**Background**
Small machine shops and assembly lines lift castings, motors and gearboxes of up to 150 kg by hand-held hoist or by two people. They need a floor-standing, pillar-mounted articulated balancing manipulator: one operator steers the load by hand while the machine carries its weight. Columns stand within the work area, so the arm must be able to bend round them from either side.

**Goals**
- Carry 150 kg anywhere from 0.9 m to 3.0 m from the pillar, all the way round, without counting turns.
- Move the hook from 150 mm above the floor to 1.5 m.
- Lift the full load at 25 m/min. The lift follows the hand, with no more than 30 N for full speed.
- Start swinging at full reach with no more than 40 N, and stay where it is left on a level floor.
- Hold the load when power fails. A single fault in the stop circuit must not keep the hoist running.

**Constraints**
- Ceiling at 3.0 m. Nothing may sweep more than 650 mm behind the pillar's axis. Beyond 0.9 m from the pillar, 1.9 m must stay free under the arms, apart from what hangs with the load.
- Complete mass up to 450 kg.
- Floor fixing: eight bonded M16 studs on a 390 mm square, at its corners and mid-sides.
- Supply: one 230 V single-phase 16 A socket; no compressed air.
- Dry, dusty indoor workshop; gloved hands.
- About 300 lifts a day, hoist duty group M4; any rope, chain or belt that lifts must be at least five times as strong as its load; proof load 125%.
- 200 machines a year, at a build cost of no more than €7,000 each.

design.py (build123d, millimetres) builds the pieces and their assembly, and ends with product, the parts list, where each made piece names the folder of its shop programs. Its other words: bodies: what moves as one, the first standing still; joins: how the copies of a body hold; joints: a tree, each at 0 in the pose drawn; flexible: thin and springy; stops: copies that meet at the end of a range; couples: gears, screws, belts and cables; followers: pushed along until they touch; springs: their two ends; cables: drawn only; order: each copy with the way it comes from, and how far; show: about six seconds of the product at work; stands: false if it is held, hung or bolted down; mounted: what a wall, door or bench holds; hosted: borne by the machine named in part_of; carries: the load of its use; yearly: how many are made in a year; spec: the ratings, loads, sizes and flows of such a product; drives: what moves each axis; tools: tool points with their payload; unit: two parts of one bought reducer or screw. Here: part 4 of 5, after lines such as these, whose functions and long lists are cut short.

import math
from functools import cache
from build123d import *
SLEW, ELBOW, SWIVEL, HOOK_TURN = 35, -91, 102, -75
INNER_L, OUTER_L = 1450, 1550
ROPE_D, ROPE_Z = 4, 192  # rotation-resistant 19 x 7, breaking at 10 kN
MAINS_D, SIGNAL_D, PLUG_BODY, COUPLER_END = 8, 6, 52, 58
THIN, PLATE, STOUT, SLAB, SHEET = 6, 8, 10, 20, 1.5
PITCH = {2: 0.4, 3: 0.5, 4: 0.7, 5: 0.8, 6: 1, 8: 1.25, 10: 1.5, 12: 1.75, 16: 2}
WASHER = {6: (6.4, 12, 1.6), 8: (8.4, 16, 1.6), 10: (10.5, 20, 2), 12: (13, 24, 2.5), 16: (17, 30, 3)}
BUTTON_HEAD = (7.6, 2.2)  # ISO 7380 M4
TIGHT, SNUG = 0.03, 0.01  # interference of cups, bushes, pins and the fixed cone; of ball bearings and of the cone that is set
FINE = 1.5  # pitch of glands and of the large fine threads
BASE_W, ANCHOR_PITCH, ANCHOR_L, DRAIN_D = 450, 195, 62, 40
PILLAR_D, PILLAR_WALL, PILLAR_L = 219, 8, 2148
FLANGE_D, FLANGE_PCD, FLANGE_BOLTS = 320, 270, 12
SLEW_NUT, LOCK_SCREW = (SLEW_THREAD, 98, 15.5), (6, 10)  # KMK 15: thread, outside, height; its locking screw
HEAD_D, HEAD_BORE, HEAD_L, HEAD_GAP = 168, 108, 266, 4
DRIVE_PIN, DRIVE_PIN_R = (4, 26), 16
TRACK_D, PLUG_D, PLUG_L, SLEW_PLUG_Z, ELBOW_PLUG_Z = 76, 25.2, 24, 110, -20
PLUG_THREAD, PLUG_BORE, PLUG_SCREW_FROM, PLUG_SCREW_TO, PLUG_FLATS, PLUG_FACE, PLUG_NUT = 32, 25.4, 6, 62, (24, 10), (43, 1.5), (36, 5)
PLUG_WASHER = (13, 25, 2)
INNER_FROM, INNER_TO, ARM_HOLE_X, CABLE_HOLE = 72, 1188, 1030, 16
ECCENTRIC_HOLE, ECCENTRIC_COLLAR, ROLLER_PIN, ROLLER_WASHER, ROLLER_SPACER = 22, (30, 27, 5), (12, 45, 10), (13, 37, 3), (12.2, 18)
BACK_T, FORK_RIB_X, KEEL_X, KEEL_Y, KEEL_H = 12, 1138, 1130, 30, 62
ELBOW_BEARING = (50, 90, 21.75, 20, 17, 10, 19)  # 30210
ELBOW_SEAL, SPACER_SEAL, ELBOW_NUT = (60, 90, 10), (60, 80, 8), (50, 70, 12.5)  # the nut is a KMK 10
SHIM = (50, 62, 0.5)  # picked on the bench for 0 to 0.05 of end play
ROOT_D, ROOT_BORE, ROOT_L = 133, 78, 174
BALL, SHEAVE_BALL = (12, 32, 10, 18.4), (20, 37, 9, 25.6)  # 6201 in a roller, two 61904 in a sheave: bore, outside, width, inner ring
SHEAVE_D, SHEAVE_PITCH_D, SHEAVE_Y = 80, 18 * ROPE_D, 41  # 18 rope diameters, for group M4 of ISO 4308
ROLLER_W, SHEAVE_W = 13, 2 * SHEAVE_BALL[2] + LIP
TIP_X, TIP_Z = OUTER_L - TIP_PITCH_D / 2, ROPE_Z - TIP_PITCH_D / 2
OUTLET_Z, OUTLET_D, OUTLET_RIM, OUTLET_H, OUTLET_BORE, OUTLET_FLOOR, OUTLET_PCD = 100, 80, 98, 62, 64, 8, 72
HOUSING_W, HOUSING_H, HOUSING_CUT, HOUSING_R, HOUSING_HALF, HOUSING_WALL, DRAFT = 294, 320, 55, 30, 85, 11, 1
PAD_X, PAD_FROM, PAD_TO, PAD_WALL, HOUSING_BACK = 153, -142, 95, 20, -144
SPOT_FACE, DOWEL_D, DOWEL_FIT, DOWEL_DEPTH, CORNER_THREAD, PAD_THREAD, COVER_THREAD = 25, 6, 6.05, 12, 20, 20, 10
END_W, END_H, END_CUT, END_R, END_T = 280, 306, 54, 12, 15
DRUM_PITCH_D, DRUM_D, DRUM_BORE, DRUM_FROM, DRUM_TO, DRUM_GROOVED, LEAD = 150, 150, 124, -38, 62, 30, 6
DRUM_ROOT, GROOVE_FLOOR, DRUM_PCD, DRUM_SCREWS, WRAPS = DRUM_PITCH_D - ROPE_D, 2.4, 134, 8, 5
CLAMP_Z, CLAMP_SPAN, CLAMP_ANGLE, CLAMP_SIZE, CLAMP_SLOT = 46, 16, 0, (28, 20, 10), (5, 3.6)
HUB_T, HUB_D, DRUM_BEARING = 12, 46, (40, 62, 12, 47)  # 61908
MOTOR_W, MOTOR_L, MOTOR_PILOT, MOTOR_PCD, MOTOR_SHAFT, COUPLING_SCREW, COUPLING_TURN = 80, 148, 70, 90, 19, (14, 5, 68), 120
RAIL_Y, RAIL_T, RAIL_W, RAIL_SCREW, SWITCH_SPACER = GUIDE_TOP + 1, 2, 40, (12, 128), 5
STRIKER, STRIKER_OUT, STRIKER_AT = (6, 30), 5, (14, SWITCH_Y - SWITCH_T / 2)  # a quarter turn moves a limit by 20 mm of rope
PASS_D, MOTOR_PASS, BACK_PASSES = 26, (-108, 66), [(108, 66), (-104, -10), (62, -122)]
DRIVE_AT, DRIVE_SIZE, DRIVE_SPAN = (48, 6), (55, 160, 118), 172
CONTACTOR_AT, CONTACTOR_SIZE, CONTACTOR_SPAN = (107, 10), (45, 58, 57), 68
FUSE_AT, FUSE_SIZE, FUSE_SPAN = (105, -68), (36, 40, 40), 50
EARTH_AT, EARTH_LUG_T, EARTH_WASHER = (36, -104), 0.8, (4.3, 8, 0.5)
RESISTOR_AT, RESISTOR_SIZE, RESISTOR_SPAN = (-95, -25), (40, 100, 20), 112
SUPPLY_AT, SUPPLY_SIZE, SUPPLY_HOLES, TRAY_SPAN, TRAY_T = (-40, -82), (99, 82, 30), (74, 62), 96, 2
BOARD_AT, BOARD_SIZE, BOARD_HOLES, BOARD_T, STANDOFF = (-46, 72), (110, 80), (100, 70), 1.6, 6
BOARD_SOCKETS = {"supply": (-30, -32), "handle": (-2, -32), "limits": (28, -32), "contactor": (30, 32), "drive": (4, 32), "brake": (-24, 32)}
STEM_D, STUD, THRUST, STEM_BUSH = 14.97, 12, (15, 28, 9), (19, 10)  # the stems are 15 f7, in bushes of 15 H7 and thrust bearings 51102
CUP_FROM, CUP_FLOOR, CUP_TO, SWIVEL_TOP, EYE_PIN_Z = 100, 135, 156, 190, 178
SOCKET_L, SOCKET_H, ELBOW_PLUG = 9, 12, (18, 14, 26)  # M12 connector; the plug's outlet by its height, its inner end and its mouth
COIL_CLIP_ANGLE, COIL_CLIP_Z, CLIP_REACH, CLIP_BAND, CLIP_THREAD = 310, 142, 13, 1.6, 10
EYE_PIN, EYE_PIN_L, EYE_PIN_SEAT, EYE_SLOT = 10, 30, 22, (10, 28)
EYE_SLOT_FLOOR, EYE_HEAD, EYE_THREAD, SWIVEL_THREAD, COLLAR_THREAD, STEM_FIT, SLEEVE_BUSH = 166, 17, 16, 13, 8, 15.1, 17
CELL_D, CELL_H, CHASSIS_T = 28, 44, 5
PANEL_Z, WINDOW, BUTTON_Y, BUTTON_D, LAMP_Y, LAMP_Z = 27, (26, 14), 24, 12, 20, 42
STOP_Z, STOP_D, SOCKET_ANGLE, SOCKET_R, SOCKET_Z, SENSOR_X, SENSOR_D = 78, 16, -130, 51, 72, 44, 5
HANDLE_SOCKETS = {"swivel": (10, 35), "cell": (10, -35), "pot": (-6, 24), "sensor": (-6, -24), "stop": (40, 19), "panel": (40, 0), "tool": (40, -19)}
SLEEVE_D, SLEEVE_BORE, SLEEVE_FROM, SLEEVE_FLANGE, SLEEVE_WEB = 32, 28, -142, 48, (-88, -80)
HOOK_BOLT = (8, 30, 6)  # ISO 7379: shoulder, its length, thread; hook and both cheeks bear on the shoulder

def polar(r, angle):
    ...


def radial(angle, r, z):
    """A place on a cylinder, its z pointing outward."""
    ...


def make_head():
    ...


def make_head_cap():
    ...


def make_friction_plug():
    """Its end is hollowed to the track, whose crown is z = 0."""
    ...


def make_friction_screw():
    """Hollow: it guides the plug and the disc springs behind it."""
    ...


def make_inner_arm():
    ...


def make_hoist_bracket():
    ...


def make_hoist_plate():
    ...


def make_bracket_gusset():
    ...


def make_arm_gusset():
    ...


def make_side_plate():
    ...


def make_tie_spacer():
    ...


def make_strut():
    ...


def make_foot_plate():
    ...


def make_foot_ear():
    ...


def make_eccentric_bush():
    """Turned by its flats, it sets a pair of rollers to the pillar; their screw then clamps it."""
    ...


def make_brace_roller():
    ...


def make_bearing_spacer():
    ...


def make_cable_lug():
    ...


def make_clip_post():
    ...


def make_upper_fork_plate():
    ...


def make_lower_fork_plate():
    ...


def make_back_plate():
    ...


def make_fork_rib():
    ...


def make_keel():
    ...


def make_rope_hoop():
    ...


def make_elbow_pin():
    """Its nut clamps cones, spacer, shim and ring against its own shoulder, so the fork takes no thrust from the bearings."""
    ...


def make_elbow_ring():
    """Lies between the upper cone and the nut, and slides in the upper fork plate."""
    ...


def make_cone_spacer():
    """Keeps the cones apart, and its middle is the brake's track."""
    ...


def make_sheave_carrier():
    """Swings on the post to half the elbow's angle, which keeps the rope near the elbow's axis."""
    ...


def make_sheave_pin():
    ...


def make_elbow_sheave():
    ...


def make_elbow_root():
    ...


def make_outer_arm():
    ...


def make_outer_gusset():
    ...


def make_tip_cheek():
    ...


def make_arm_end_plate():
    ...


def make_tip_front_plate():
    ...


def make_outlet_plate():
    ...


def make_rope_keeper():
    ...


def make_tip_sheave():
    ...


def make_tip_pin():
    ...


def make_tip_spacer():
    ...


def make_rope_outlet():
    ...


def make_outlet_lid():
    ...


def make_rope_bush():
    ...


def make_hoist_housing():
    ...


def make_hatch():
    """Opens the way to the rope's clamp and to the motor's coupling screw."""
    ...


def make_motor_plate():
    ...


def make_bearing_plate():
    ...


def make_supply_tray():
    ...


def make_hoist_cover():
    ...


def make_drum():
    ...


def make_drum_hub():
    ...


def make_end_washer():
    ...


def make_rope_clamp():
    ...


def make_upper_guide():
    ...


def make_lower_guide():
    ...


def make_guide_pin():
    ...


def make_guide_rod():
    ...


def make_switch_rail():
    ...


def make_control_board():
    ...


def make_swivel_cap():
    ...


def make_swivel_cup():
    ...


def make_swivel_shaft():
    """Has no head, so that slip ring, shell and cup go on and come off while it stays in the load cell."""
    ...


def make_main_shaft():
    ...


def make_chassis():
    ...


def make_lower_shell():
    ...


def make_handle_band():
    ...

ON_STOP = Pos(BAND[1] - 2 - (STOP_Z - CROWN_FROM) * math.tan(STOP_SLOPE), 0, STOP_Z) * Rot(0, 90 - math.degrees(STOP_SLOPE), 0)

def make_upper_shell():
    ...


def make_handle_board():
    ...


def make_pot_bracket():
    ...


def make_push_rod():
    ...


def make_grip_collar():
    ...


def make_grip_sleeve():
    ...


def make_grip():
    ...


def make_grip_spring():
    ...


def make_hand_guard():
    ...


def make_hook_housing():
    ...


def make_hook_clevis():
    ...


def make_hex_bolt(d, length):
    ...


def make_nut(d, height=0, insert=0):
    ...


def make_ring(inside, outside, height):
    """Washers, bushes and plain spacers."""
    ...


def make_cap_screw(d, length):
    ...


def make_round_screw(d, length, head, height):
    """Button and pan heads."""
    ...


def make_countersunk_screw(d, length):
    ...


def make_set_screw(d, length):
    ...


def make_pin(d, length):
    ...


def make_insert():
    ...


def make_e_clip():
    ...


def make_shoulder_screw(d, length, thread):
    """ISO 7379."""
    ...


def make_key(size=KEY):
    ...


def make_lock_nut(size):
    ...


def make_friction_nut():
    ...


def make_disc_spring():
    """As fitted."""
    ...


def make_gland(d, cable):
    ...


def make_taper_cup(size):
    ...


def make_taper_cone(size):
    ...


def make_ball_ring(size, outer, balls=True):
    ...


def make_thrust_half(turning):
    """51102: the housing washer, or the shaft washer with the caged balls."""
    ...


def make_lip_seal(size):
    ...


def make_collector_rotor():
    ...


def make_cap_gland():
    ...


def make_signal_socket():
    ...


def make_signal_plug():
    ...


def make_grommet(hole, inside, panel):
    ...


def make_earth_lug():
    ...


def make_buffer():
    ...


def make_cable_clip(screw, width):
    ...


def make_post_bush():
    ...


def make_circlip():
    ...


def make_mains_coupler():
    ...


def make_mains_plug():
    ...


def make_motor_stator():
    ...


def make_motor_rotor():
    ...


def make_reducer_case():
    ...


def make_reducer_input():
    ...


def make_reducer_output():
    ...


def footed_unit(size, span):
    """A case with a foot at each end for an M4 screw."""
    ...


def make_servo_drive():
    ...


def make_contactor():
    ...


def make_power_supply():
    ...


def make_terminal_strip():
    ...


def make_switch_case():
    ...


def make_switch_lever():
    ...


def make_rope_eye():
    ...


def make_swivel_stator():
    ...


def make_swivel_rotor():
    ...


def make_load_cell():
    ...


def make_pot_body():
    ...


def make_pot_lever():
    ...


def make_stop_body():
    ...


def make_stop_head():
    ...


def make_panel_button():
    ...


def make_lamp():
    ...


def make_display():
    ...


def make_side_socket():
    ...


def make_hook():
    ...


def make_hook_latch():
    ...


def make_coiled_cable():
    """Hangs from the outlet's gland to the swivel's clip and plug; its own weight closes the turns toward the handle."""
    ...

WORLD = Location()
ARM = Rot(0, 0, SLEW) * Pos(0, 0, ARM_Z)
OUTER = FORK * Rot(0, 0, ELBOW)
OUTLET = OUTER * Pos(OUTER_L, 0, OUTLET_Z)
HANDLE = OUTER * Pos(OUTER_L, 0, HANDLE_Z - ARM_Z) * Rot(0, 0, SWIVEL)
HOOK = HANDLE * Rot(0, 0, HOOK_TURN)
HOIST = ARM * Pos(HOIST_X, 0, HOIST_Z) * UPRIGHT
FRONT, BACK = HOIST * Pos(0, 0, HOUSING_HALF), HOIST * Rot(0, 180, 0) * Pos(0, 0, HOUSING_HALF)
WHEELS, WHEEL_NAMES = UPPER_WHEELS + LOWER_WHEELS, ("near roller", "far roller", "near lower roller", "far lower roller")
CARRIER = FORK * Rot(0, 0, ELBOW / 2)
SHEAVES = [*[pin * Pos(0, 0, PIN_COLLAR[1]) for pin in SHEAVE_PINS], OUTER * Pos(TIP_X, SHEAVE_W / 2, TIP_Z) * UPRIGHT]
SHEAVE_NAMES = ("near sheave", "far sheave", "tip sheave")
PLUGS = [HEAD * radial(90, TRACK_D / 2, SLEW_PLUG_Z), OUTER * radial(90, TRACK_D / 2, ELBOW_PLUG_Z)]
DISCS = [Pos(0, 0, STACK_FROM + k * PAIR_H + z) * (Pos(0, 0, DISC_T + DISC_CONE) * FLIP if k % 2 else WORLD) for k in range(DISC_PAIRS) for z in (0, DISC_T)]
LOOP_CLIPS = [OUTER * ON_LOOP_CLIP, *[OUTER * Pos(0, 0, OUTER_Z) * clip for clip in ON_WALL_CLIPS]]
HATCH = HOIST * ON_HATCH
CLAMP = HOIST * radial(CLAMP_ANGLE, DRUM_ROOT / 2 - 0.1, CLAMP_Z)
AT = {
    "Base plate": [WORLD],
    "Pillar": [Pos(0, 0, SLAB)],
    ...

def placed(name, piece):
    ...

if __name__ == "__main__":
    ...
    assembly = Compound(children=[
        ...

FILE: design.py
        *placed("Collector rotor", make_collector_rotor()),  # Collector rotor
        *placed("Collector screw", make_cap_screw(4, 10)),  # Collector screw
        *placed("Head", make_head()),  # Head
        *placed("Head cap", make_head_cap()),  # Head cap
        *placed("Cap screw", make_countersunk_screw(6, 20)),  # Cap screw
        *placed("Drive pin", make_pin(*DRIVE_PIN)),  # Drive pin
        *placed("Cap gland", make_cap_gland()),  # Cap gland
        *placed("Friction plug", make_friction_plug()),  # Friction plug
        *placed("Plug washer", make_ring(*PLUG_WASHER)),  # Plug washer
        *placed("Disc spring", make_disc_spring()),  # Disc spring
        *placed("Friction screw", make_friction_screw()),  # Friction screw
        *placed("Friction nut", make_friction_nut()),  # Friction nut
        *placed("Inner arm", make_inner_arm()),  # Inner arm
        *placed("Arm gusset", make_arm_gusset()),  # Arm gusset
        *placed("Hoist bracket", make_hoist_bracket()),  # Hoist bracket
        *placed("Bracket gusset", make_bracket_gusset()),  # Bracket gusset
        *placed("Hoist plate", make_hoist_plate()),  # Hoist plate
        *placed("Side plate", make_side_plate()),  # Side plate

        *placed("Tie spacer", make_tie_spacer()),  # Tie spacer
        *placed("Cross bolt", make_hex_bolt(12, 140)),  # Cross bolt
        *placed("Head washer", make_ring(*WASHER[12])),  # Head washer
        *placed("Nut washer", make_ring(*WASHER[12])),  # Nut washer
        *placed("Cross nut", make_nut(12, insert=3.6)),  # Cross nut
        *placed("Strut", make_strut()),  # Strut
        *placed("Foot plate", make_foot_plate()),  # Foot plate
        *placed("Foot ear", make_foot_ear()),  # Foot ear
        *placed("Foot screw", make_hex_bolt(8, 16)),  # Foot screw
        *placed("Eccentric bush", make_eccentric_bush()),  # Eccentric bush
        *placed("Brace roller", make_brace_roller()),  # Brace roller
        *placed("Roller screw", make_shoulder_screw(*ROLLER_PIN)),  # Roller screw
        *placed("Roller washer", make_ring(*ROLLER_WASHER)),  # Roller washer
        *placed("Roller nut", make_nut(10, insert=3)),  # Roller nut
        *placed("Wheel bearing inner", make_ball_ring(BALL, False, balls=False)),  # Wheel bearing inner
        *placed("Wheel bearing outer", make_ball_ring(BALL, True, balls=False)),  # Wheel bearing outer
        *placed("Bearing spacer", make_bearing_spacer()),  # Bearing spacer
        *placed("Cable lug", make_cable_lug()),  # Cable lug
        *placed("Clip post", make_clip_post()),  # Clip post
        *placed("Cable clip", make_cable_clip(8, 15)),  # Cable clip
        *placed("Clip screw", make_hex_bolt(8, 16)),  # Clip screw
        *placed("Clip nut", make_nut(8, insert=2.4)),  # Clip nut
        *placed("Cable grommet", make_grommet(CABLE_HOLE, 12, THIN)),  # Cable grommet
        *placed("Back plate", make_back_plate()),  # Back plate
        *placed("Upper fork plate", make_upper_fork_plate()),  # Upper fork plate
        *placed("Lower fork plate", make_lower_fork_plate()),  # Lower fork plate
        *placed("Fork rib", make_fork_rib()),  # Fork rib
        *placed("Keel", make_keel()),  # Keel
        *placed("Rope hoop", make_rope_hoop()),  # Rope hoop
        *placed("Buffer", make_buffer()),  # Buffer
        *placed("Elbow pin", make_elbow_pin()),  # Elbow pin
        *placed("Pin screw", make_countersunk_screw(6, 20)),  # Pin screw
        *placed("Elbow ring", make_elbow_ring()),  # Elbow ring
        *placed("Elbow shim", make_ring(*SHIM)),  # Elbow shim
        *placed("Cone spacer", make_cone_spacer()),  # Cone spacer
        *placed("Elbow cone", make_taper_cone(ELBOW_BEARING)),  # Elbow cone
        *placed("Elbow cup", make_taper_cup(ELBOW_BEARING)),  # Elbow cup
        *placed("Elbow seal", make_lip_seal(ELBOW_SEAL)),  # Elbow seal
        *placed("Spacer seal", make_lip_seal(SPACER_SEAL)),  # Spacer seal
        *placed("Elbow nut", make_lock_nut(ELBOW_NUT)),  # Elbow nut
        *placed("Sheave carrier", make_sheave_carrier()),  # Sheave carrier
        *placed("Post bush", make_post_bush()),  # Post bush
        *placed("Post circlip", make_circlip()),  # Post circlip
        *placed("Elbow sheave", make_elbow_sheave()),  # Elbow sheave
        *placed("Sheave pin", make_sheave_pin()),  # Sheave pin
        *placed("Sheave bearing inner", make_ball_ring(SHEAVE_BALL, False)),  # Sheave bearing inner
        *placed("Sheave bearing outer", make_ball_ring(SHEAVE_BALL, True)),  # Sheave bearing outer
        *placed("Sheave circlip", make_circlip()),  # Sheave circlip
        *placed("Elbow root", make_elbow_root()),  # Elbow root
        *placed("Loop clip", make_cable_clip(4, 10)),  # Loop clip
        *placed("Loop clip screw", make_round_screw(4, 8, *BUTTON_HEAD)),  # Loop clip screw
        *placed("Outer arm", make_outer_arm()),  # Outer arm
        *placed("Outer gusset", make_outer_gusset()),  # Outer gusset
        *placed("Arm end plate", make_arm_end_plate()),  # Arm end plate
        *placed("Tip cheek", make_tip_cheek()),  # Tip cheek
        *placed("Outlet plate", make_outlet_plate()),  # Outlet plate
        *placed("Tip front plate", make_tip_front_plate()),  # Tip front plate
        *placed("Rope keeper", make_rope_keeper()),  # Rope keeper
        *placed("Tip sheave", make_tip_sheave()),  # Tip sheave
        *placed("Tip spacer", make_tip_spacer()),  # Tip spacer
        *placed("Tip pin", make_tip_pin()),  # Tip pin
        *placed("Rope outlet", make_rope_outlet()),  # Rope outlet
        *placed("Rim screw", make_cap_screw(4, 12)),  # Rim screw
        *placed("Outlet lid", make_outlet_lid()),  # Outlet lid
        *placed("Rope bush", make_rope_bush()),  # Rope bush
        *placed("Outlet screw", make_cap_screw(4, 16)),  # Outlet screw
        *placed("Terminal strip", make_terminal_strip()),  # Terminal strip
        *placed("Outlet pan screw", make_round_screw(3, 8, 5.6, 2.4)),  # Outlet pan screw
        *placed("Switch case", make_switch_case()),  # Switch case
        *placed("Switch lever", make_switch_lever()),  # Switch lever
        *placed("Switch screw", make_round_screw(2, 14, 4, 1.6)),  # Switch screw
        *placed("Switch spacer", make_ring(2.2, 4, SWITCH_SPACER)),  # Switch spacer
        *placed("Coiled cable", make_coiled_cable()),  # Coiled cable
        *placed("Hoist housing", make_hoist_housing()),  # Hoist housing
        *placed("Hatch", make_hatch()),  # Hatch
        *placed("Hatch screw", make_round_screw(4, 10, *BUTTON_HEAD)),  # Hatch screw
        *placed("Hoist bolt", make_hex_bolt(10, 30)),  # Hoist bolt
        *placed("Hoist washer", make_ring(*WASHER[10])),  # Hoist washer
        *placed("Mains gland", make_gland(16, MAINS_D)),  # Mains gland
        *placed("Signal gland", make_gland(12, SIGNAL_D)),  # Signal gland
        *placed("Signal socket", make_signal_socket()),  # Signal socket
        *placed("Signal plug", make_signal_plug()),  # Signal plug
        *placed("Mains plug", make_mains_plug()),  # Mains plug
        *placed("Mains coupler", make_mains_coupler()),  # Mains coupler
        *placed("Motor plate", make_motor_plate()),  # Motor plate
        *placed("Bearing plate", make_bearing_plate()),  # Bearing plate
        *placed("Plate dowel", make_pin(DOWEL_D, 24)),  # Plate dowel
        *placed("Plate screw", make_cap_screw(8, 30)),  # Plate screw
        *placed("Hoist cover", make_hoist_cover()),  # Hoist cover
        *placed("Cover screw", make_round_screw(4, 12, *BUTTON_HEAD)),  # Cover screw
        *placed("Motor stator", make_motor_stator()),  # Motor stator
        *placed("Motor rotor", make_motor_rotor()),  # Motor rotor
        *placed("Motor screw", make_cap_screw(5, 20)),  # Motor screw
        *placed("Reducer case", make_reducer_case()),  # Reducer case
        *placed("Reducer input", make_reducer_input()),  # Reducer input
        *placed("Coupling screw", make_cap_screw(4, 16)),  # Coupling screw
        *placed("Reducer output", make_reducer_output()),  # Reducer output
        *placed("Reducer screw", make_cap_screw(8, 25)),  # Reducer screw
        *placed("Drum key", make_key()),  # Drum key
        *placed("Drum", make_drum()),  # Drum
        *placed("Drum hub", make_drum_hub()),  # Drum hub
        *placed("Hub screw", make_cap_screw(5, 20)),  # Hub screw
        *placed("End washer", make_end_washer()),  # End washer
        *placed("End screw", make_cap_screw(10, 25)),  # End screw
        *placed("Drum bearing inner", make_ball_ring(DRUM_BEARING, False)),  # Drum bearing inner
        *placed("Drum bearing outer", make_ball_ring(DRUM_BEARING, True)),  # Drum bearing outer
        *placed("Rope clamp", make_rope_clamp()),  # Rope clamp
        *placed("Clamp screw", make_cap_screw(5, 20)),  # Clamp screw
        *placed("Upper guide", make_upper_guide()),  # Upper guide
        *placed("Lower guide", make_lower_guide()),  # Lower guide
        *placed("Guide pin", make_guide_pin()),  # Guide pin
        *placed("Guide screw", make_cap_screw(5, 30)),  # Guide screw
        *placed("Limit screw", make_set_screw(*STRIKER)),  # Limit screw
        *placed("Guide rod", make_guide_rod()),  # Guide rod
        *placed("Switch rail", make_switch_rail()),  # Switch rail
        *placed("Rail screw", make_cap_screw(4, 12)),  # Rail screw
        *placed("Servo drive", make_servo_drive()),  # Servo drive
        *placed("Contactor", make_contactor()),  # Contactor
        *placed("Fuse terminal", footed_unit(FUSE_SIZE, FUSE_SPAN)),  # Fuse terminal
        *placed("Braking resistor", footed_unit(RESISTOR_SIZE, RESISTOR_SPAN)),  # Braking resistor
        *placed("Unit screw", make_cap_screw(4, 12)),  # Unit screw
        *placed("Earth lug", make_earth_lug()),  # Earth lug
        *placed("Earth washer", make_ring(*EARTH_WASHER)),  # Earth washer
        *placed("Earth screw", make_cap_screw(4, 12)),  # Earth screw
        *placed("Supply tray", make_supply_tray()),  # Supply tray
        *placed("Power supply", make_power_supply()),  # Power supply
        *placed("Supply screw", make_round_screw(3, 4, 5.6, 2.4)),  # Supply screw
        *placed("Control board", make_control_board()),  # Control board
        *placed("Board spacer", make_ring(3.2, 6, STANDOFF)),  # Board spacer
        *placed("Board screw", make_round_screw(3, 12, 5.6, 2.4)),  # Board screw
        *placed("Rope eye", make_rope_eye()),  # Rope eye
        *placed("Eye screw", make_shoulder_screw(EYE_PIN, EYE_PIN_L, 8)),  # Eye screw
        *placed("Swivel cap", make_swivel_cap()),  # Swivel cap
        *placed("Swivel cup", make_swivel_cup()),  # Swivel cup
        *placed("Swivel screw", make_cap_screw(5, 45)),  # Swivel screw
        *placed("Coil clip", make_cable_clip(4, 10)),  # Coil clip
        *placed("Coil clip screw", make_round_screw(4, 10, *BUTTON_HEAD)),  # Coil clip screw
        *placed("Stem bush", make_ring(THRUST[0], STEM_BUSH[0] + TIGHT, STEM_BUSH[1])),  # Stem bush
        *placed("Thrust seat", make_thrust_half(False)),  # Thrust seat
        *placed("Thrust runner", make_thrust_half(True)),  # Thrust runner
        *placed("Swivel stator", make_swivel_stator()),  # Swivel stator
        *placed("Swivel rotor", make_swivel_rotor()),  # Swivel rotor
        *placed("Rotor screw", make_set_screw(4, 4)),  # Rotor screw
        *placed("Stator screw", make_set_screw(5, 20)),  # Stator screw
        *placed("Swivel shaft", make_swivel_shaft()),  # Swivel shaft
        *placed("Load cell", make_load_cell()),  # Load cell
        *placed("Main shaft", make_main_shaft()),  # Main shaft
        *placed("Chassis", make_chassis()),  # Chassis
        *placed("Chassis screw", make_cap_screw(3, 30)),  # Chassis screw
        *placed("Lower shell", make_lower_shell()),  # Lower shell
        *placed("Handle band", make_handle_band()),  # Handle band
        *placed("Upper shell", make_upper_shell()),  # Upper shell
        *placed("Shell insert", make_insert()),  # Shell insert
        *placed("Shell screw", make_cap_screw(3, 60)),  # Shell screw
        *placed("Handle board", make_handle_board()),  # Handle board
        *placed("Pot bracket", make_pot_bracket()),  # Pot bracket
        *placed("Bracket screw", make_round_screw(3, 6, 5.6, 2.4)),  # Bracket screw
        *placed("Pot body", make_pot_body()),  # Pot body
        *placed("Pot lever", make_pot_lever()),  # Pot lever
        *placed("Pot screw", make_round_screw(3, 4, 5.6, 2.4)),  # Pot screw
        *placed("Stop body", make_stop_body()),  # Stop body
        *placed("Stop head", make_stop_head()),  # Stop head
        *placed("Stop nut", make_ring(STOP_D, 20, 4)),  # Stop nut
        *placed("Panel button", make_panel_button()),  # Panel button
        *placed("Panel nut", make_ring(BUTTON_D, 15, 3)),  # Panel nut
        *placed("Fault lamp", make_lamp()),  # Fault lamp
        *placed("Float lamp", make_lamp()),  # Float lamp
        *placed("Display", make_display()),  # Display
        *placed("Hand sensor", make_pin(SENSOR_D, 18)),  # Hand sensor
        *placed("Tool socket", make_side_socket()),  # Tool socket
        *placed("Grip collar", make_grip_collar()),  # Grip collar
        *placed("Grip sleeve", make_grip_sleeve()),  # Grip sleeve
        *placed("Sleeve bush", make_ring(THRUST[0] + 0.04, SLEEVE_BUSH + TIGHT, SLEEVE_WEB[1] - SLEEVE_WEB[0])),  # Sleeve bush
        *placed("Grip", make_grip()),  # Grip
        *placed("Push rod", make_push_rod()),  # Push rod
        *placed("Grip spring", make_grip_spring()),  # Grip spring
        *placed("Hand guard", make_hand_guard()),  # Hand guard
        *placed("Guard clip", make_e_clip()),  # Guard clip
        *placed("Hook housing", make_hook_housing()),  # Hook housing
        *placed("Stem washer", make_ring(*WASHER[12])),  # Stem washer
        *placed("Stem nut", make_nut(12, insert=3.6)),  # Stem nut
        *placed("Hook clevis", make_hook_clevis()),  # Hook clevis
        *placed("Hook", make_hook()),  # Hook
        *placed("Hook latch", make_hook_latch()),  # Hook latch
        *placed("Hook bolt", make_shoulder_screw(*HOOK_BOLT)),  # Hook bolt
        *placed("Hook washer", make_ring(*WASHER[6])),  # Hook washer
        *placed("Hook nut", make_nut(6, insert=1.8)),  # Hook nut
    ])


# ---- Words for the product ----
YELLOW, BLUE = '#eea616 paint', '#1f3f9c paint'
X, Y, Z, NX, NY, NZ = (1, 0, 0), (0, 1, 0), (0, 0, 1), (-1, 0, 0), (0, -1, 0), (0, 0, -1)


def copies(*names):
    """All copies of "Pin", or those numbered in "Pin-1,3"."""
    parts = [name.partition("-") for name in names]
    return [f"{piece}-{k}" for piece, _, some in parts for k in (some.split(",") if some else range(1, len(AT[piece]) + 1))]


def point(frame, *xyz):
    return [round(v, 3) for v in (frame * Pos(*xyz)).position] if xyz else point(frame, 0, 0, 0)


def way(frame, xyz=Z):
    return [round(v, 6) for v in (frame * Pos(*xyz)).position - frame.position]


def threads(male, d, pitch, z0, z1, spots=((0, 0),)):
    return [{"male": male, "d": d, "pitch": pitch, "from": [x, y, z0], "to": [x, y, z1]} for x, y in spots]


def radial_thread(d, pitch, angle, outside, inside, z):
    return [{"male": False, "d": d, "pitch": pitch, "from": point(radial(angle, outside, z)), "to": point(radial(angle, inside, z))}]


def nut_threads(size, pitch):
    inside, outside, height = size
    return threads(False, inside, pitch, 0, height) + radial_thread(LOCK_SCREW[0], PITCH[LOCK_SCREW[0]], 90, outside / 2, inside / 2, height / 2)


def join(how, host, *names):
    return [[copy, copies(host)[0], how] for copy in copies(*names)]


def paired(how, a, b):
    return [[p, q, how] for p, q in zip(copies(a), copies(b))]


def hinge(name, on, frame, moves=None, axis=Z, **more):
    return {"name": name, "type": "hinge", "on": on, "moves": moves or name, "at": point(frame), "axis": way(frame, axis), **more}


def put(names, frame=None, side=Z, travel=60):
    names = [names] if isinstance(names, str) else names
    step = {"put": [c for name in names for c in ([name] if name[0] == "@" else copies(name))]}
    return step if frame is None else {**step, "from": way(frame, side), "travel": travel}


def each(names, travel=60, side=Z):
    """One step for each copy, along its own axis."""
    return [put(copy, AT[copy.rpartition("-")[0]][int(copy.rpartition("-")[2]) - 1], side, travel) for copy in copies(names)]


def led(names, frame, *moves):
    """A way in of several straight moves, from the place outward."""
    return {**put(names), "path": [way(frame, move) for move in moves]}


def group(name, *steps):
    return {"group": name, "steps": list(steps)}


def run(body, frame, *spots):
    return [(body, Vector(point(frame, *spot))) for spot in spots]


def cable(d, finish, *runs, bend=0):
    """Straight between its corners, which are rounded to 3.5 diameters, or to bend."""
    spots, r = [spot for part in runs for spot in part], bend or 3.5 * d
    legs = [b - a for (_, a), (_, b) in zip(spots, spots[1:])]
    through = [(*spots[0], legs[0])]
    for (body, corner), a, b in zip(spots[1:], legs, legs[1:]):
        cut = min(r * math.tan(math.radians(a.get_angle(b)) / 2), 0.49 * a.length * (2 if a is legs[0] else 1), 0.49 * b.length * (2 if b is legs[-1] else 1))
        through += [(body, corner - a.normalized() * cut, a), (body, corner + b.normalized() * cut, b)] if cut > 0.5 else [(body, corner, b)]
    through.append((*spots[-1], legs[-1]))
    return {"d": d, "finish": finish, "through": [[body, [round(v, 2) for v in p], [round(v, 4) for v in t.normalized()]] for body, p, t in through]}


def wrap(angle):
    """The rope on the drum, so many degrees back from where it leaves."""
    past = max(0, angle - 360 * WRAPS) / (270 + CLAMP_ANGLE)
    z = LEAD * min(angle / 360, WRAPS) + (CLAMP_Z - LEAD * WRAPS) * math.sin(min(past, 1) * math.pi / 2)
    return ["drum", point(HOIST, *polar(DRUM_PITCH_D / 2 + 0.1, 90 + angle), z), way(HOIST, (*polar(1, 180 + angle), 0))]


SHEAVE_R = SHEAVE_PITCH_D / 2
ROPE = {"d": ROPE_D, "finish": "zinc steel", "through": [
    ["inner arm", point(HOIST, 0, DRUM_PITCH_D / 2, 0), way(ARM, X)], ["inner arm", point(HOIST, PAD_X, DRUM_PITCH_D / 2, 0), way(ARM, X)],
    *[[body, point(SHEAVES[0], *polar(SHEAVE_R, 90 + k * ELBOW / 2), SHEAVE_W / 2), way(frame, X)] for body, k, frame in (("inner arm", -1, ARM), ("carrier", 0, CARRIER), ("outer arm", 1, OUTER))],
    ["outer arm", point(OUTER, TIP_X, 0, ROPE_Z), way(OUTER, X)], ["outer arm", point(OUTER, OUTER_L, 0, TIP_Z), NZ], ["outer arm", point(OUTLET, 0, 0, -OUTLET_H), NZ],
    ["swivel", point(HANDLE, 0, 0, EYE_PIN_Z + 50), NZ]]}
ARM_BODY, BLACK, GREY = "inner arm", "black rubber", "grey plastic"
SOCKET_TOP, DRIVE_TOP, FUSE_TOP, CONTACTOR_TOP, SUPPLY_TOP = END_T + STANDOFF + BOARD_T, END_T + DRIVE_SIZE[2], END_T + FUSE_SIZE[2], END_T + CONTACTOR_SIZE[2] - 14, END_T + TRAY_T + SUPPLY_SIZE[2] / 2
THROUGH = -2 * HOUSING_HALF - END_T  # the motor plate's outer face, seen from the bearing plate


def rise(x, y, z0, z1):
    return run(ARM_BODY, BACK, (x, y, z0), (x, y, z1))


def socket(name, z):
    return rise(BOARD_AT[0] + BOARD_SOCKETS[name][0], BOARD_AT[1] + BOARD_SOCKETS[name][1], SOCKET_TOP, z)


def to_motor_side(dx, dy, z, beyond):
    return rise(BACK_PASSES[0][0] + dx, BACK_PASSES[0][1] + dy, z, THROUGH - beyond)


def motor_plug(x, beyond):
    return run(ARM_BODY, FRONT, (x, MOTOR_W / 2 + 18, END_T + beyond), (x, MOTOR_W / 2 + 18, END_T + MOTOR_L - 72))


def handle_wire(name, z, *spots, d=1, dy=0):
    x, y = HANDLE_SOCKETS[name]
    return cable(d, GREY, run("handle", HANDLE, (x, y + dy, CHASSIS_T + STANDOFF + BOARD_T), (x, y + dy, z), *spots))


def local(place, z):
    return tuple(point(place, 0, 0, z))


def through_clip(k, *along):
    return run("outer arm", LOOP_CLIPS[k], *[(x, -CLIP_REACH, CLIP_BAND + SIGNAL_D / 2) for x in along])


def brake(k):
    """Springs and plug go into their screw, which is turned in until it has pressed them by 1.1 mm."""
    name, frame, count = f"brake {k + 1}", PLUGS[k], len(DISCS)
    stack = [*[f"Disc spring-{count * (k + 1) - n}" for n in range(count)], f"Plug washer-{k + 1}", f"Friction plug-{k + 1}"]
    return [group(name, put(f"Friction screw-{k + 1}"), *[put(copy, frame, NZ, 40) for copy in stack]), put("@" + name, frame), put(f"Friction nut-{k + 1}", frame)]


def bearing(kind, k, frame, side):
    return put([f"{kind} bearing inner-{k}", f"{kind} bearing outer-{k}"], frame, side, 20)


ORDER = [
    group("pillar", put("Base plate"), put("Pillar", WORLD, Z, 100), put("Base rib", WORLD, Z, PILLAR_L), put("Flange rib", WORLD, Z, 200), put("Pillar flange", WORLD), *each("Pillar eye")),
    put("Anchor"), put("@pillar", WORLD, Z, 100), put("Anchor washer", WORLD), put("Anchor nut", WORLD), *each("Mains gland-1"),
    group("spindle", put("Spindle flange"), put("Spindle", WORLD), put("Slew cone-1", WORLD, Z, 260), *each("Mains gland-3")),  # the cone is heated, and drops onto its shoulder
    put("@spindle", WORLD, Z, 80), *[led(f"{name}-{k + 1}", Rot(0, 0, 360 * k / FLANGE_BOLTS), (0, 0, -50), (250, 0, 0)) for name in ("Flange washer", "Flange bolt") for k in range(FLANGE_BOLTS)],
    group("inner arm", put("Head"), put("Inner arm", ARM, X), put("Arm gusset", ARM, NZ), put("Hoist bracket", ARM, NX), put("Bracket gusset", ARM, NZ), put("Hoist plate", ARM, NX),
          put("Side plate-1", ARM, NY), put("Side plate-2", ARM, Y), put("Back plate", ARM, X), put("Upper fork plate", ARM), put("Lower fork plate", ARM, NZ), put("Fork rib-1", ARM, Y), put("Fork rib-2", ARM, NY),
          put("Keel", ARM, NZ), put(["Rope hoop", "Cable lug-1,2", "Clip post"], ARM)),
    group("head", put("@inner arm"), put("Top seal", ARM, Z, 80), put("Slew cup-2", ARM, Z, 80), put("Track seal", ARM, NZ, 80), put("Slew cup-1", ARM, NZ), put("Slew seal", ARM, NZ)),
    put("@head", WORLD, Z, 300), put("Slew cone-2", WORLD, Z, 80), put("Slew nut", WORLD), *each("Locking screw-1"), *each("Key plug"),
    put(["Collector stator", "Collector rotor"], WORLD, Z, 110), put("Collector screw", WORLD), *each("Earth lug-2"), *each("Earth washer-2"), *each("Earth screw-2"),
    group("cap", put("Head cap"), put("Drive pin", WORLD, NZ, 30), put("Cap gland", WORLD, Z, 20)), put("@cap", WORLD), put("Cap screw", WORLD),
    *brake(0), put("Cable clip", ARM), put("Clip screw", ARM), led("Clip nut", ARM, (0, 0, -14), (0, -120, 0)), *each("Cable grommet", 20), *each("Signal gland-1", 20),
    group("strut", put("Foot plate"), put("Strut", ARM), put("Foot ear", ARM, Z, 80), put("Tie spacer-5,6,7", ARM, Y, 110)), led("@strut", ARM, (180, 0, 0), (0, 0, -850)), put("Foot screw-1,2", ARM, NY), put("Foot screw-3,4", ARM, Y),
    put("Tie spacer-1,2", ARM), led("Tie spacer-3", ARM, (60, 0, 0), (0, 0, -200), (0, -250, 0)), led("Tie spacer-4", ARM, (0, 0, -200), (0, -250, 0)), put("Head washer", ARM, NY), put("Cross bolt", ARM, NY, 150),
    put("Nut washer", ARM, Y), put("Cross nut", ARM, Y),
    *[group(name, put(f"Brace roller-{k + 1}"), bearing("Wheel", k + 1, WHEELS[k], NZ)) for k, name in enumerate(WHEEL_NAMES)],
    *[led(name, ARM, (0, 0, z), (0, y, 0)) for k, y in ((1, -200), (2, 200))
      for name, z in ((f"Eccentric bush-{k}", 20), (f"Bearing spacer-{k}", 20), (f"@{WHEEL_NAMES[k - 1]}", 20), (f"Roller screw-{k}", 70), (f"Roller washer-{k}", -50),
                      (f"Bearing spacer-{k + 2}", -50), (f"@{WHEEL_NAMES[k + 1]}", -50), (f"Bearing spacer-{k + 4}", -30), (f"Roller nut-{k}", -30))], put("Buffer", ARM, X),
    group("outer weldment", put("Elbow root"), put("Outer arm", OUTER, X), put("Outer gusset", OUTER, NZ), put("Arm end plate", OUTER, X), put("Tip cheek-1", OUTER, NY), put("Tip cheek-2", OUTER, Y),
          put(["Outlet plate", "Tip front plate"], OUTER, X, 100), put(["Rope keeper", "Cable lug-3,4,5"], OUTER)),
    group("outer arm", put("@outer weldment"), put("Cone spacer", OUTER, Z, 150), put("Elbow shim", OUTER),
          *[put(f"{name}-{k}", OUTER, side) for k, side in ((1, NZ), (2, Z)) for name in ("Spacer seal", "Elbow cup", "Elbow cone", "Elbow seal")]),
    put("@outer arm", OUTER, X, 200), put("Elbow pin", ARM, NZ, 320), put("Pin screw", ARM, NZ), put("Elbow ring", ARM, Z, 120), put("Elbow nut", ARM, Z, 80), *each("Locking screw-2", 20), *brake(1),
    *each("Loop clip", 20), *each("Loop clip screw", 20),
    *[group(name, put(sheave), bearing("Sheave", 2 * k + 1, SHEAVES[k], NZ), bearing("Sheave", 2 * k + 2, SHEAVES[k], Z))
      for k, (name, sheave) in enumerate(zip(SHEAVE_NAMES, copies("Elbow sheave", "Tip sheave")))],
    group("carrier", put("Sheave carrier"), put("Post bush", ARM, NZ, 30), put("Sheave pin", ARM, Z, 30)), put("@carrier", ARM), put("Post circlip", ARM, Z, 10),
    put("@near sheave", ARM), put("@far sheave", ARM), *each("Sheave circlip-1,2", 10),
    *[led(name, OUTER, (-220, 0, 0), (0, 0, 100)) for name in ("Tip spacer", "@tip sheave")], *each("Tip pin", 140, NZ), *each("Sheave circlip-3", 10),
    group("outlet", put("Rope outlet"), put("Signal gland-2", OUTLET, NX, 20)), put("@outlet", OUTLET, NZ, 150), put("Rim screw", OUTLET, NZ, 80),
    group("outlet lid", put("Outlet lid"), put("Rope bush", OUTLET, Z, 20), put("Signal gland-3", OUTLET, Z, 20), put("Terminal strip", OUTLET, Z, 20), put("Outlet pan screw", OUTLET, Z, 20)),
    put("@outlet lid", OUTLET, NZ), put("Outlet screw", OUTLET, NZ),
    group("drum", put("Drum"), put("Drum hub", HOIST, NZ, 20), put("Hub screw", HOIST, NZ), put(["Drum bearing inner", "Drum bearing outer"], HOIST, NZ, 20), put("Rope clamp", CLAMP), put("Clamp screw", CLAMP)),
    group("upper guide", put("Upper guide"), put("Guide pin", HOIST, Y), *each("Limit screw", 40)),
    group("drum with guide", put("@drum"), put("@upper guide", HOIST, Y, 100), put("Lower guide", HOIST, NY, 100), put("Guide screw", HOIST, NY)),
    group("limits", put("Switch rail"), put("Switch spacer", HOIST, NY, 20), put(["Switch case-1", "Switch lever-1"], HOIST, NY, 20), put(["Switch case-2", "Switch lever-2"], HOIST, NY, 20), put("Switch screw", HOIST, NY, 20)),
    group("winch", put("Motor plate"), put(["Reducer case", "Reducer input", "Reducer output"], HOIST, NZ), put("Reducer screw", HOIST), put(["Motor stator", "Motor rotor"], HOIST), put("Motor screw", HOIST, Z, 160), *each("Coupling screw", 80),
          put("Drum key", HOIST, X, 20), put("@drum with guide", HOIST, NZ, 180), put("End washer", BACK), put("End screw", BACK), put("Guide rod", HOIST, NZ, 200), put("@limits", HOIST, Y), put("Rail screw", HOIST, NZ, 150),
          put("Braking resistor", FRONT), put("Unit screw-7,8", FRONT)),
    group("supply", put("Supply tray"), put("Power supply", BACK), put("Supply screw", BACK, NZ, 20)),
    group("electrics", put("Bearing plate"), put("@supply", BACK), put("Unit screw-9,10", BACK), put("Board spacer-1,2,3,4", BACK), put("Control board", BACK),
          put("Board screw-1,2,3,4", BACK), put(["Servo drive", "Contactor", "Fuse terminal"], BACK), put("Unit screw-1,2,3,4,5,6", BACK, Z, 150), *each("Earth lug-1"), *each("Earth washer-1"), *each("Earth screw-1")),
    group("hoist", put("Hoist housing"), put("Plate dowel-1,2", FRONT), put("Plate dowel-3,4", BACK), put("@winch", FRONT, Z, 220), put("Plate screw-1,2,3,4", FRONT), put("@electrics", BACK), put("Plate screw-5,6,7,8", BACK),
          put("Hatch", HATCH), put("Hatch screw", HATCH), *each("Mains gland-2"), *each("Signal socket-1")),
    put("@hoist", ARM, NX), put("Hoist washer", ARM, X, 30), put("Hoist bolt", ARM, X), *each("Signal plug-1", 15),
    put("Hoist cover-1", FRONT, Z, 180), put("Hoist cover-2", BACK, Z, 180), *each("Cover screw", 20), put("Mains coupler", ARM, NY), put("Mains plug", WORLD),
    group("grip", put("Grip sleeve"), put("Sleeve bush", HANDLE, Z, 80), put("Grip", HANDLE, NZ, 130), put("Push rod", HANDLE)),
    group("pot", put("Pot bracket"), put(["Pot body", "Pot lever"], HANDLE, NX, 30), put("Pot screw", HANDLE, X, 20)),
    group("band", put("Handle band"), put(["Display", "Fault lamp", "Float lamp"], HANDLE, NX, 20), put("Panel button", HANDLE, X, 30), put("Panel nut-1,2", HANDLE, NX, 25)),
    group("crown", put("Upper shell"), put("Shell insert", HANDLE, NZ, 20), put(["Stop body", "Stop head"], HANDLE * ON_STOP), put("Stop nut", HANDLE * ON_STOP, NZ, 35), *each("Tool socket", 30), *each("Panel nut-3", 12)),
    group("swivel cup", put("Swivel cup"), put("Stem bush-1", HANDLE), *each("Signal socket-2", 20), *each("Coil clip", 20), *each("Coil clip screw", 20)),
    group("hook housing", put("Hook housing"), put("Stem bush-2", HANDLE, Z, 20)),
    group("handle", put("Main shaft"), put("Chassis", HANDLE, Z, 70), put("Load cell", HANDLE), put("Swivel shaft", HANDLE), put("Lower shell", HANDLE, NZ, 260), put("Hand sensor", HANDLE, NZ, 30), put("Grip spring-2", HANDLE, NZ, 210), put("@grip", HANDLE, NZ, 280),
          put("Grip collar", HANDLE, NZ, 220), put("Chassis screw", HANDLE), put("Grip spring-1", HANDLE, NZ, 140), put("Hand guard", HANDLE, NZ, 110), put("Guard clip", HANDLE, NX, 50),
          put("@pot", HANDLE, NX), put("Bracket screw", HANDLE, Z, 90), put("Board spacer-5,6,7,8", HANDLE), put("Handle board", HANDLE), put("Board screw-5,6,7,8", HANDLE),
          put(["Swivel stator", "Swivel rotor"], HANDLE, Z, 110), *each("Rotor screw", 20), put("@band", HANDLE, Z, 170), put("@crown", HANDLE, Z, 120),
          put("Shell screw", HANDLE, NZ, 80), put("@swivel cup", HANDLE, Z, 80), *each("Stator screw", 30), put(["Thrust seat-1", "Thrust runner-1"], HANDLE), put("Stem washer-1", HANDLE), put("Stem nut-1", HANDLE),
          put("Swivel cap", HANDLE), put("Swivel screw", HANDLE), *each("Signal plug-2", 20),
          put("@hook housing", HANDLE, NZ), put(["Thrust seat-2", "Thrust runner-2"], HANDLE, NZ), put("Stem washer-2", HANDLE, NZ), put("Stem nut-2", HANDLE, NZ), put("Hook clevis", HANDLE, NZ),
          put(["Hook", "Hook latch"], HANDLE, NZ), put("Hook bolt", HOOK, Y), put("Hook washer", HOOK, NY), put("Hook nut", HOOK, NY), put("Rope eye", HANDLE), put("Eye screw", HANDLE, X)),
    put("@handle", HANDLE, X, 200), {"put": copies("Coiled cable"), "in_place": "threaded"},  # its ends go into the plug and the outlet's lid on the bench
]

product = {
    "name": "Pillar-mounted folding-arm servo balancer, 150 kg x 3 m",
    "yearly": 200,
    "pieces": {
        "Base plate": {"folder": "base_plate", "material": "mild steel S235", "finish": YELLOW},
        "Pillar": {"folder": "pillar", "material": "mild steel S235", "finish": YELLOW},
        "Base rib": {"folder": "base_rib", "material": "mild steel S235", "finish": YELLOW},
        "Pillar flange": {"folder": "pillar_flange", "material": "mild steel S235", "finish": YELLOW},
        "Flange rib": {"folder": "flange_rib", "material": "mild steel S235", "finish": YELLOW},
        "Pillar eye": {"folder": "pillar_eye", "material": "mild steel S235", "finish": YELLOW},
        "Anchor": {"bought": "chemical anchor stud M16, drawn from the floor up", "material": "steel", "finish": "zinc steel", "hosted": True, "threads": threads(True, 16, 2, ANCHOR_L, 0), "grams": 100},
        "Anchor washer": {"bought": "ISO7089 M16", "finish": "zinc steel"},
        "Anchor nut": {"bought": "ISO4032 M16", "finish": "zinc steel"},
        "Spindle flange": {"folder": "spindle_flange", "material": "structural steel S355", "finish": YELLOW},
        "Spindle": {"folder": "spindle", "material": "structural steel S355", "finish": "bright steel"},
        "Flange washer": {"bought": "ISO7089 M12", "finish": "zinc steel"},
        "Flange bolt": {"bought": "ISO4017 M12x40", "finish": "zinc steel"},
        "Slew cone": {"bought": "taper roller bearing 32016, 80 x 125 x 29", "material": "bearing steel 100Cr6", "finish": "ground steel", "grams": 850},
        "Slew cup": {"bought": "taper roller bearing 32016, 80 x 125 x 29", "material": "bearing steel 100Cr6", "finish": "ground steel", "grams": 420},
        "Slew seal": {"bought": "rotary shaft seal 125 x 150 x 12, type A, nbr", "material": "rubber", "finish": "black rubber", "grams": 120},
        "Top seal": {"bought": "rotary shaft seal 80 x 110 x 10, type A, nbr", "material": "rubber", "finish": "black rubber", "grams": 80},
        "Track seal": {"bought": "rotary shaft seal 80 x 110 x 10, type A, nbr", "material": "rubber", "finish": "black rubber", "grams": 80},
        "Slew nut": {"bought": "bearing nut with locking insert KMK 15, M75 x 2", "material": "steel", "finish": "blackened steel", "threads": nut_threads(SLEW_NUT, 2), "grams": 330},
        "Locking screw": {"bought": "ISO4026 M6x10"},
        "Key plug": {"bought": "ISO4026 M8x10"},
        "Collector stator": {"bought": "capsule slip ring, 3 ways, 250 V 15 A, with screw terminals on the stator and a cord on the rotor", "material": "pa6", "finish": "black plastic", "grams": 70},
        "Collector rotor": {"bought": "capsule slip ring, 3 ways, 250 V 15 A, with screw terminals on the stator and a cord on the rotor", "material": "pa6", "finish": "black plastic", "grams": 30},
        "Collector screw": {"bought": "ISO4762 M4x10"},
        "Head": {"folder": "head", "material": "structural steel S355", "finish": YELLOW, "threads": radial_thread(PLUG_THREAD, FINE, 90, HEAD_D / 2 - PLUG_FACE[1], HEAD_BORE / 2, SLEW_PLUG_Z)},
        "Head cap": {"folder": "head_cap", "material": "mild steel S235", "finish": YELLOW},
        "Cap screw": {"bought": "ISO10642 M6x20"},

        "Drive pin": {"bought": "ISO2338 4x26"},
        "Cap gland": {"bought": "elbow cable gland, 90 degrees, M16 x 1.5, for cords of 5 to 10 mm", "material": "pa6", "finish": "black plastic", "threads": threads(True, 16, FINE, 0, -8), "grams": 14},
        "Friction plug": {"folder": "friction_plug", "material": "phenolic laminate", "finish": "brown plastic"},
        "Plug washer": {"bought": "support washer 13 x 25 x 2, hardened", "material": "spring steel", "finish": "bright steel", "grams": 5.6},
        "Disc spring": {"bought": "disc spring DIN 2093 A 25, 25 x 12.2 x 1.5, 2930 N", "material": "spring steel", "finish": "blackened steel", "grams": 4.4},
        "Friction screw": {"folder": "friction_screw", "material": "steel C45", "finish": "zinc steel", "threads": threads(True, PLUG_THREAD, FINE, PLUG_SCREW_FROM, PLUG_SCREW_TO - PLUG_FLATS[1])},
        "Friction nut": {"bought": "steel lock nut M32 x 1.5, 36 across flats", "material": "steel", "finish": "zinc steel", "threads": threads(False, PLUG_THREAD, FINE, 0, PLUG_NUT[1]), "grams": 14},
        "Inner arm": {"folder": "inner_arm", "material": "mild steel S235", "finish": YELLOW},
        "Arm gusset": {"folder": "arm_gusset", "material": "mild steel S235", "finish": YELLOW},
        "Hoist bracket": {"folder": "hoist_bracket", "material": "mild steel S235", "finish": YELLOW},
        "Bracket gusset": {"folder": "bracket_gusset", "material": "mild steel S235", "finish": YELLOW},
        "Hoist plate": {"folder": "hoist_plate", "material": "mild steel S235", "finish": YELLOW},
        "Side plate": {"folder": "side_plate", "material": "mild steel S235", "finish": YELLOW},
        "Tie spacer": {"folder": "tie_spacer", "material": "mild steel S235", "finish": YELLOW},
        "Cross bolt": {"bought": "ISO4017 M12x140", "finish": "zinc steel"},
        "Head washer": {"bought": "ISO7089 M12", "finish": "zinc steel"},
        "Nut washer": {"bought": "ISO7089 M12", "finish": "zinc steel"},
        "Cross nut": {"bought": "ISO7040 M12", "finish": "zinc steel"},
        "Strut": {"folder": "strut", "material": "mild steel S235", "finish": YELLOW},
        "Foot plate": {"folder": "foot_plate", "material": "mild steel S235", "finish": YELLOW},
        "Foot ear": {"folder": "foot_ear", "material": "mild steel S235", "finish": YELLOW},
        "Foot screw": {"bought": "ISO4017 M8x16", "finish": "zinc steel"},
        "Eccentric bush": {"folder": "eccentric_bush", "material": "steel C45", "finish": "zinc steel"},
        "Brace roller": {"folder": "brace_roller", "material": "steel C45", "finish": "zinc steel"},
        "Roller screw": {"bought": "shoulder screw ISO 7379 12 x 45, M10", "material": "steel", "finish": "blackened steel", "threads": threads(True, 10, 1.5, -ROLLER_PIN[1], -ROLLER_PIN[1] - 16), "grams": 64},
        "Roller washer": {"bought": "large washer ISO 7093, 13 x 37 x 3", "material": "steel", "finish": "zinc steel", "grams": 22},
        "Roller nut": {"bought": "ISO7040 M10", "finish": "zinc steel"},
        "Wheel bearing inner": {"bought": "BEARING 6201"},
        "Wheel bearing outer": {"bought": "BEARING 6201"},
        "Bearing spacer": {"folder": "bearing_spacer", "material": "steel C45", "finish": "zinc steel"},
        "Cable lug": {"folder": "cable_lug", "material": "mild steel S235", "finish": YELLOW},
        "Clip post": {"folder": "clip_post", "material": "mild steel S235", "finish": YELLOW},
        "Cable clip": {"bought": "P-clip 6 mm for M8", "material": "steel", "finish": "zinc steel", "grams": 6},
        "Clip screw": {"bought": "ISO4017 M8x16", "finish": "zinc steel"},
        "Clip nut": {"bought": "ISO7040 M8", "finish": "zinc steel"},
        "Cable grommet": {"bought": "rubber grommet for a 16 mm hole, 16 x 12, 6 mm panel", "material": "rubber", "finish": "black rubber", "grams": 2},
        "Back plate": {"folder": "back_plate", "material": "mild steel S235", "finish": YELLOW},
        "Upper fork plate": {"folder": "upper_fork_plate", "material": "mild steel S235", "finish": YELLOW},
        "Lower fork plate": {"folder": "lower_fork_plate", "material": "mild steel S235", "finish": YELLOW},
        "Fork rib": {"folder": "fork_rib", "material": "mild steel S235", "finish": YELLOW},
        "Keel": {"folder": "keel", "material": "mild steel S235", "finish": YELLOW},
        "Rope hoop": {"folder": "rope_hoop", "material": "mild steel S235", "finish": YELLOW},
        "Buffer": {"bought": "rubber buffer 50 x 30, M10 stud", "material": "rubber", "finish": "black rubber", "threads": threads(True, 10, 1.5, 0, -BACK_T), "grams": 110},
        "Elbow pin": {"folder": "elbow_pin", "material": "alloy steel 42CrMo4", "finish": "blackened steel"},
        "Pin screw": {"bought": "ISO10642 M6x20"},
        "Elbow ring": {"folder": "elbow_ring", "material": "steel C45", "finish": "bright steel"},
        "Elbow shim": {"bought": "shim ring DIN 988 50 x 62 x 0.5", "material": "steel", "finish": "bright steel", "grams": 4},
        "Cone spacer": {"folder": "cone_spacer", "material": "steel C45", "finish": "bright steel"},
        "Elbow cone": {"bought": "taper roller bearing 30210, 50 x 90 x 21.75", "material": "bearing steel 100Cr6", "finish": "ground steel", "grams": 360},
        "Elbow cup": {"bought": "taper roller bearing 30210, 50 x 90 x 21.75", "material": "bearing steel 100Cr6", "finish": "ground steel", "grams": 180},
        "Elbow seal": {"bought": "rotary shaft seal 60 x 90 x 10, type A, nbr", "material": "rubber", "finish": "black rubber", "grams": 65},
        "Spacer seal": {"bought": "rotary shaft seal 60 x 80 x 8, type A, nbr", "material": "rubber", "finish": "black rubber", "grams": 32},
        "Elbow nut": {"bought": "bearing nut with locking insert KMK 10, M50 x 1.5", "material": "steel", "finish": "blackened steel", "threads": nut_threads(ELBOW_NUT, FINE), "grams": 160},
        "Sheave carrier": {"folder": "sheave_carrier", "material": "mild steel S235", "finish": "zinc steel"},
        "Post bush": {"bought": "flanged composite bush 20 x 23 x 21.5, flange 30", "material": "mild steel strip with sintered bronze and PTFE lining", "finish": "tin-plated steel", "grams": 19.6},
        "Post circlip": {"bought": "shaft circlip DIN 471 20 x 1.2, groove 19 x 1.3", "material": "spring steel", "finish": "blackened steel", "grams": 1.3},
        "Elbow sheave": {"folder": "elbow_sheave", "material": "steel C45", "finish": "zinc steel"},
        "Sheave pin": {"folder": "sheave_pin", "material": "steel C45", "finish": "blackened steel"},
        "Sheave bearing inner": {"bought": "ball bearing 61904-2RS, 20 x 37 x 9", "material": "bearing steel 100Cr6", "finish": "ground steel", "grams": 14},
        "Sheave bearing outer": {"bought": "ball bearing 61904-2RS, 20 x 37 x 9", "material": "bearing steel 100Cr6", "finish": "ground steel", "grams": 24},
        "Sheave circlip": {"bought": "shaft circlip DIN 471 20 x 1.2, groove 19 x 1.3", "material": "spring steel", "finish": "blackened steel", "grams": 1.3},
        "Elbow root": {"folder": "elbow_root", "material": "structural steel S355", "finish": YELLOW, "threads": radial_thread(PLUG_THREAD, FINE, 90, ROOT_D / 2 - PLUG_FACE[1], ROOT_BORE / 2, ELBOW_PLUG_Z)},
        "Loop clip": {"bought": "nylon P-clip 6 mm for M4", "material": "pa6", "finish": "black plastic", "grams": 1},
        "Loop clip screw": {"bought": "ISO7380 M4x8", "finish": "zinc steel"},
        "Outer arm": {"folder": "outer_arm", "material": "mild steel S235", "finish": YELLOW},
        "Outer gusset": {"folder": "outer_gusset", "material": "mild steel S235", "finish": YELLOW},
        "Arm end plate": {"folder": "arm_end_plate", "material": "mild steel S235", "finish": YELLOW},
        "Tip cheek": {"folder": "tip_cheek", "material": "mild steel S235", "finish": YELLOW},
        "Outlet plate": {"folder": "outlet_plate", "material": "mild steel S235", "finish": YELLOW},
        "Tip front plate": {"folder": "tip_front_plate", "material": "mild steel S235", "finish": YELLOW},
        "Rope keeper": {"folder": "rope_keeper", "material": "mild steel S235", "finish": YELLOW},
        "Tip sheave": {"folder": "tip_sheave", "material": "steel C45", "finish": "zinc steel"},
        "Tip spacer": {"folder": "tip_spacer", "material": "mild steel S235", "finish": "zinc steel"},
        "Tip pin": {"folder": "tip_pin", "material": "steel C45", "finish": "zinc steel"},
        "Rope outlet": {"folder": "rope_outlet", "material": "aluminium 6061-T6", "finish": BLUE},
        "Rim screw": {"bought": "ISO4762 M4x12", "finish": "zinc steel"},
        "Outlet lid": {"folder": "outlet_lid", "material": "aluminium 6061-T6", "finish": BLUE},
        "Rope bush": {"folder": "rope_bush", "material": "acetal (POM)", "finish": "black plastic"},
        "Outlet screw": {"bought": "ISO4762 M4x16", "finish": "zinc steel"},
        "Terminal strip": {"bought": "spring terminal strip, 8 ways, 60 V 4 A", "material": "pa6", "finish": "grey plastic", "grams": 8},
        "Outlet pan screw": {"bought": "ISO7045 M3x8"},
        "Switch case": {"bought": "roller-lever limit switch, 20 x 10 x 6.4, one changeover contact, 250 V 5 A", "material": "pbt", "finish": "black plastic", "grams": 1.6},
        "Switch lever": {"bought": "roller-lever limit switch, 20 x 10 x 6.4, one changeover contact, 250 V 5 A", "material": "stainless steel 301", "finish": "stainless steel", "grams": 0.25},
        "Switch screw": {"bought": "ISO7045 M2x14"},
        "Switch spacer": {"bought": "nylon spacer sleeve 2.2 x 4 x 5", "material": "pa6", "finish": "white plastic", "grams": 0.05},
        "Coiled cable": {"bought": "coiled cable, PUR, 8 x 0.25 mm2, 22 turns of 98 mm", "material": "TPU", "finish": "black rubber", "flexible": True, "grams": 300},
        "Hoist housing": {"folder": "hoist_housing", "material": "aluminium A356", "finish": BLUE},
        "Hatch": {"folder": "hatch", "material": "steel DC01", "finish": BLUE},
        "Hatch screw": {"bought": "ISO7380 M4x10", "finish": "blackened steel"},
        "Hoist bolt": {"bought": "ISO4017 M10x30", "finish": "zinc steel"},
        "Hoist washer": {"bought": "ISO7089 M10", "finish": "zinc steel"},
        "Mains gland": {"bought": "GLAND M16", "finish": "black plastic"},
        "Signal gland": {"bought": "GLAND M12", "finish": "black plastic"},
        "Signal socket": {"bought": "M12 panel socket with leads, 8 poles, 30 V 2 A, mounting thread M12 x 1.5", "material": "brass", "finish": "nickel", "threads": threads(True, 12, FINE, 0, -SOCKET_L) + threads(False, 12, 1, SOCKET_H, SOCKET_H - 8), "grams": 14},
        "Signal plug": {"bought": "M12 angled plug, 8 poles, 30 V 2 A", "material": "pa6", "finish": "black plastic", "threads": threads(True, 12, 1, 0, -6), "grams": 16},
        "Mains plug": {"bought": "industrial mains plug IEC 60309, 2P + E, 230 V 16 A", "material": "pa6", "finish": "blue plastic", "grams": 130},
        "Mains coupler": {"bought": "inline mains connector, 3 poles, 250 V 16 A, IP67", "material": "pa6", "finish": "black plastic", "grams": 80},
        "Motor plate": {"folder": "motor_plate", "material": "aluminium 6061-T6", "finish": "aluminium"},
        "Bearing plate": {"folder": "bearing_plate", "material": "aluminium 6061-T6", "finish": "aluminium"},
        "Plate dowel": {"bought": "ISO2338 6x24"},
        "Plate screw": {"bought": "ISO4762 M8x30"},
        "Hoist cover": {"folder": "hoist_cover", "material": "ABS V0", "finish": "#737a8c plastic"},
        "Cover screw": {"bought": "ISO7380 M4x12", "finish": "blackened steel"},
        "Motor stator": {"bought": "AC servo motor 230 V 1 kW, 3000 rpm, 3.2 N m, 80 flange, keyed 19 mm shaft, with 24 V spring brake 4 N m and absolute encoder", "material": "aluminium", "finish": "black paint", "grams": 2500},
        "Motor rotor": {"bought": "AC servo motor 230 V 1 kW, 3000 rpm, 3.2 N m, 80 flange, keyed 19 mm shaft, with 24 V spring brake 4 N m and absolute encoder", "material": "steel", "finish": "bright steel", "grams": 900},
        "Motor screw": {"bought": "ISO4762 M5x20"},
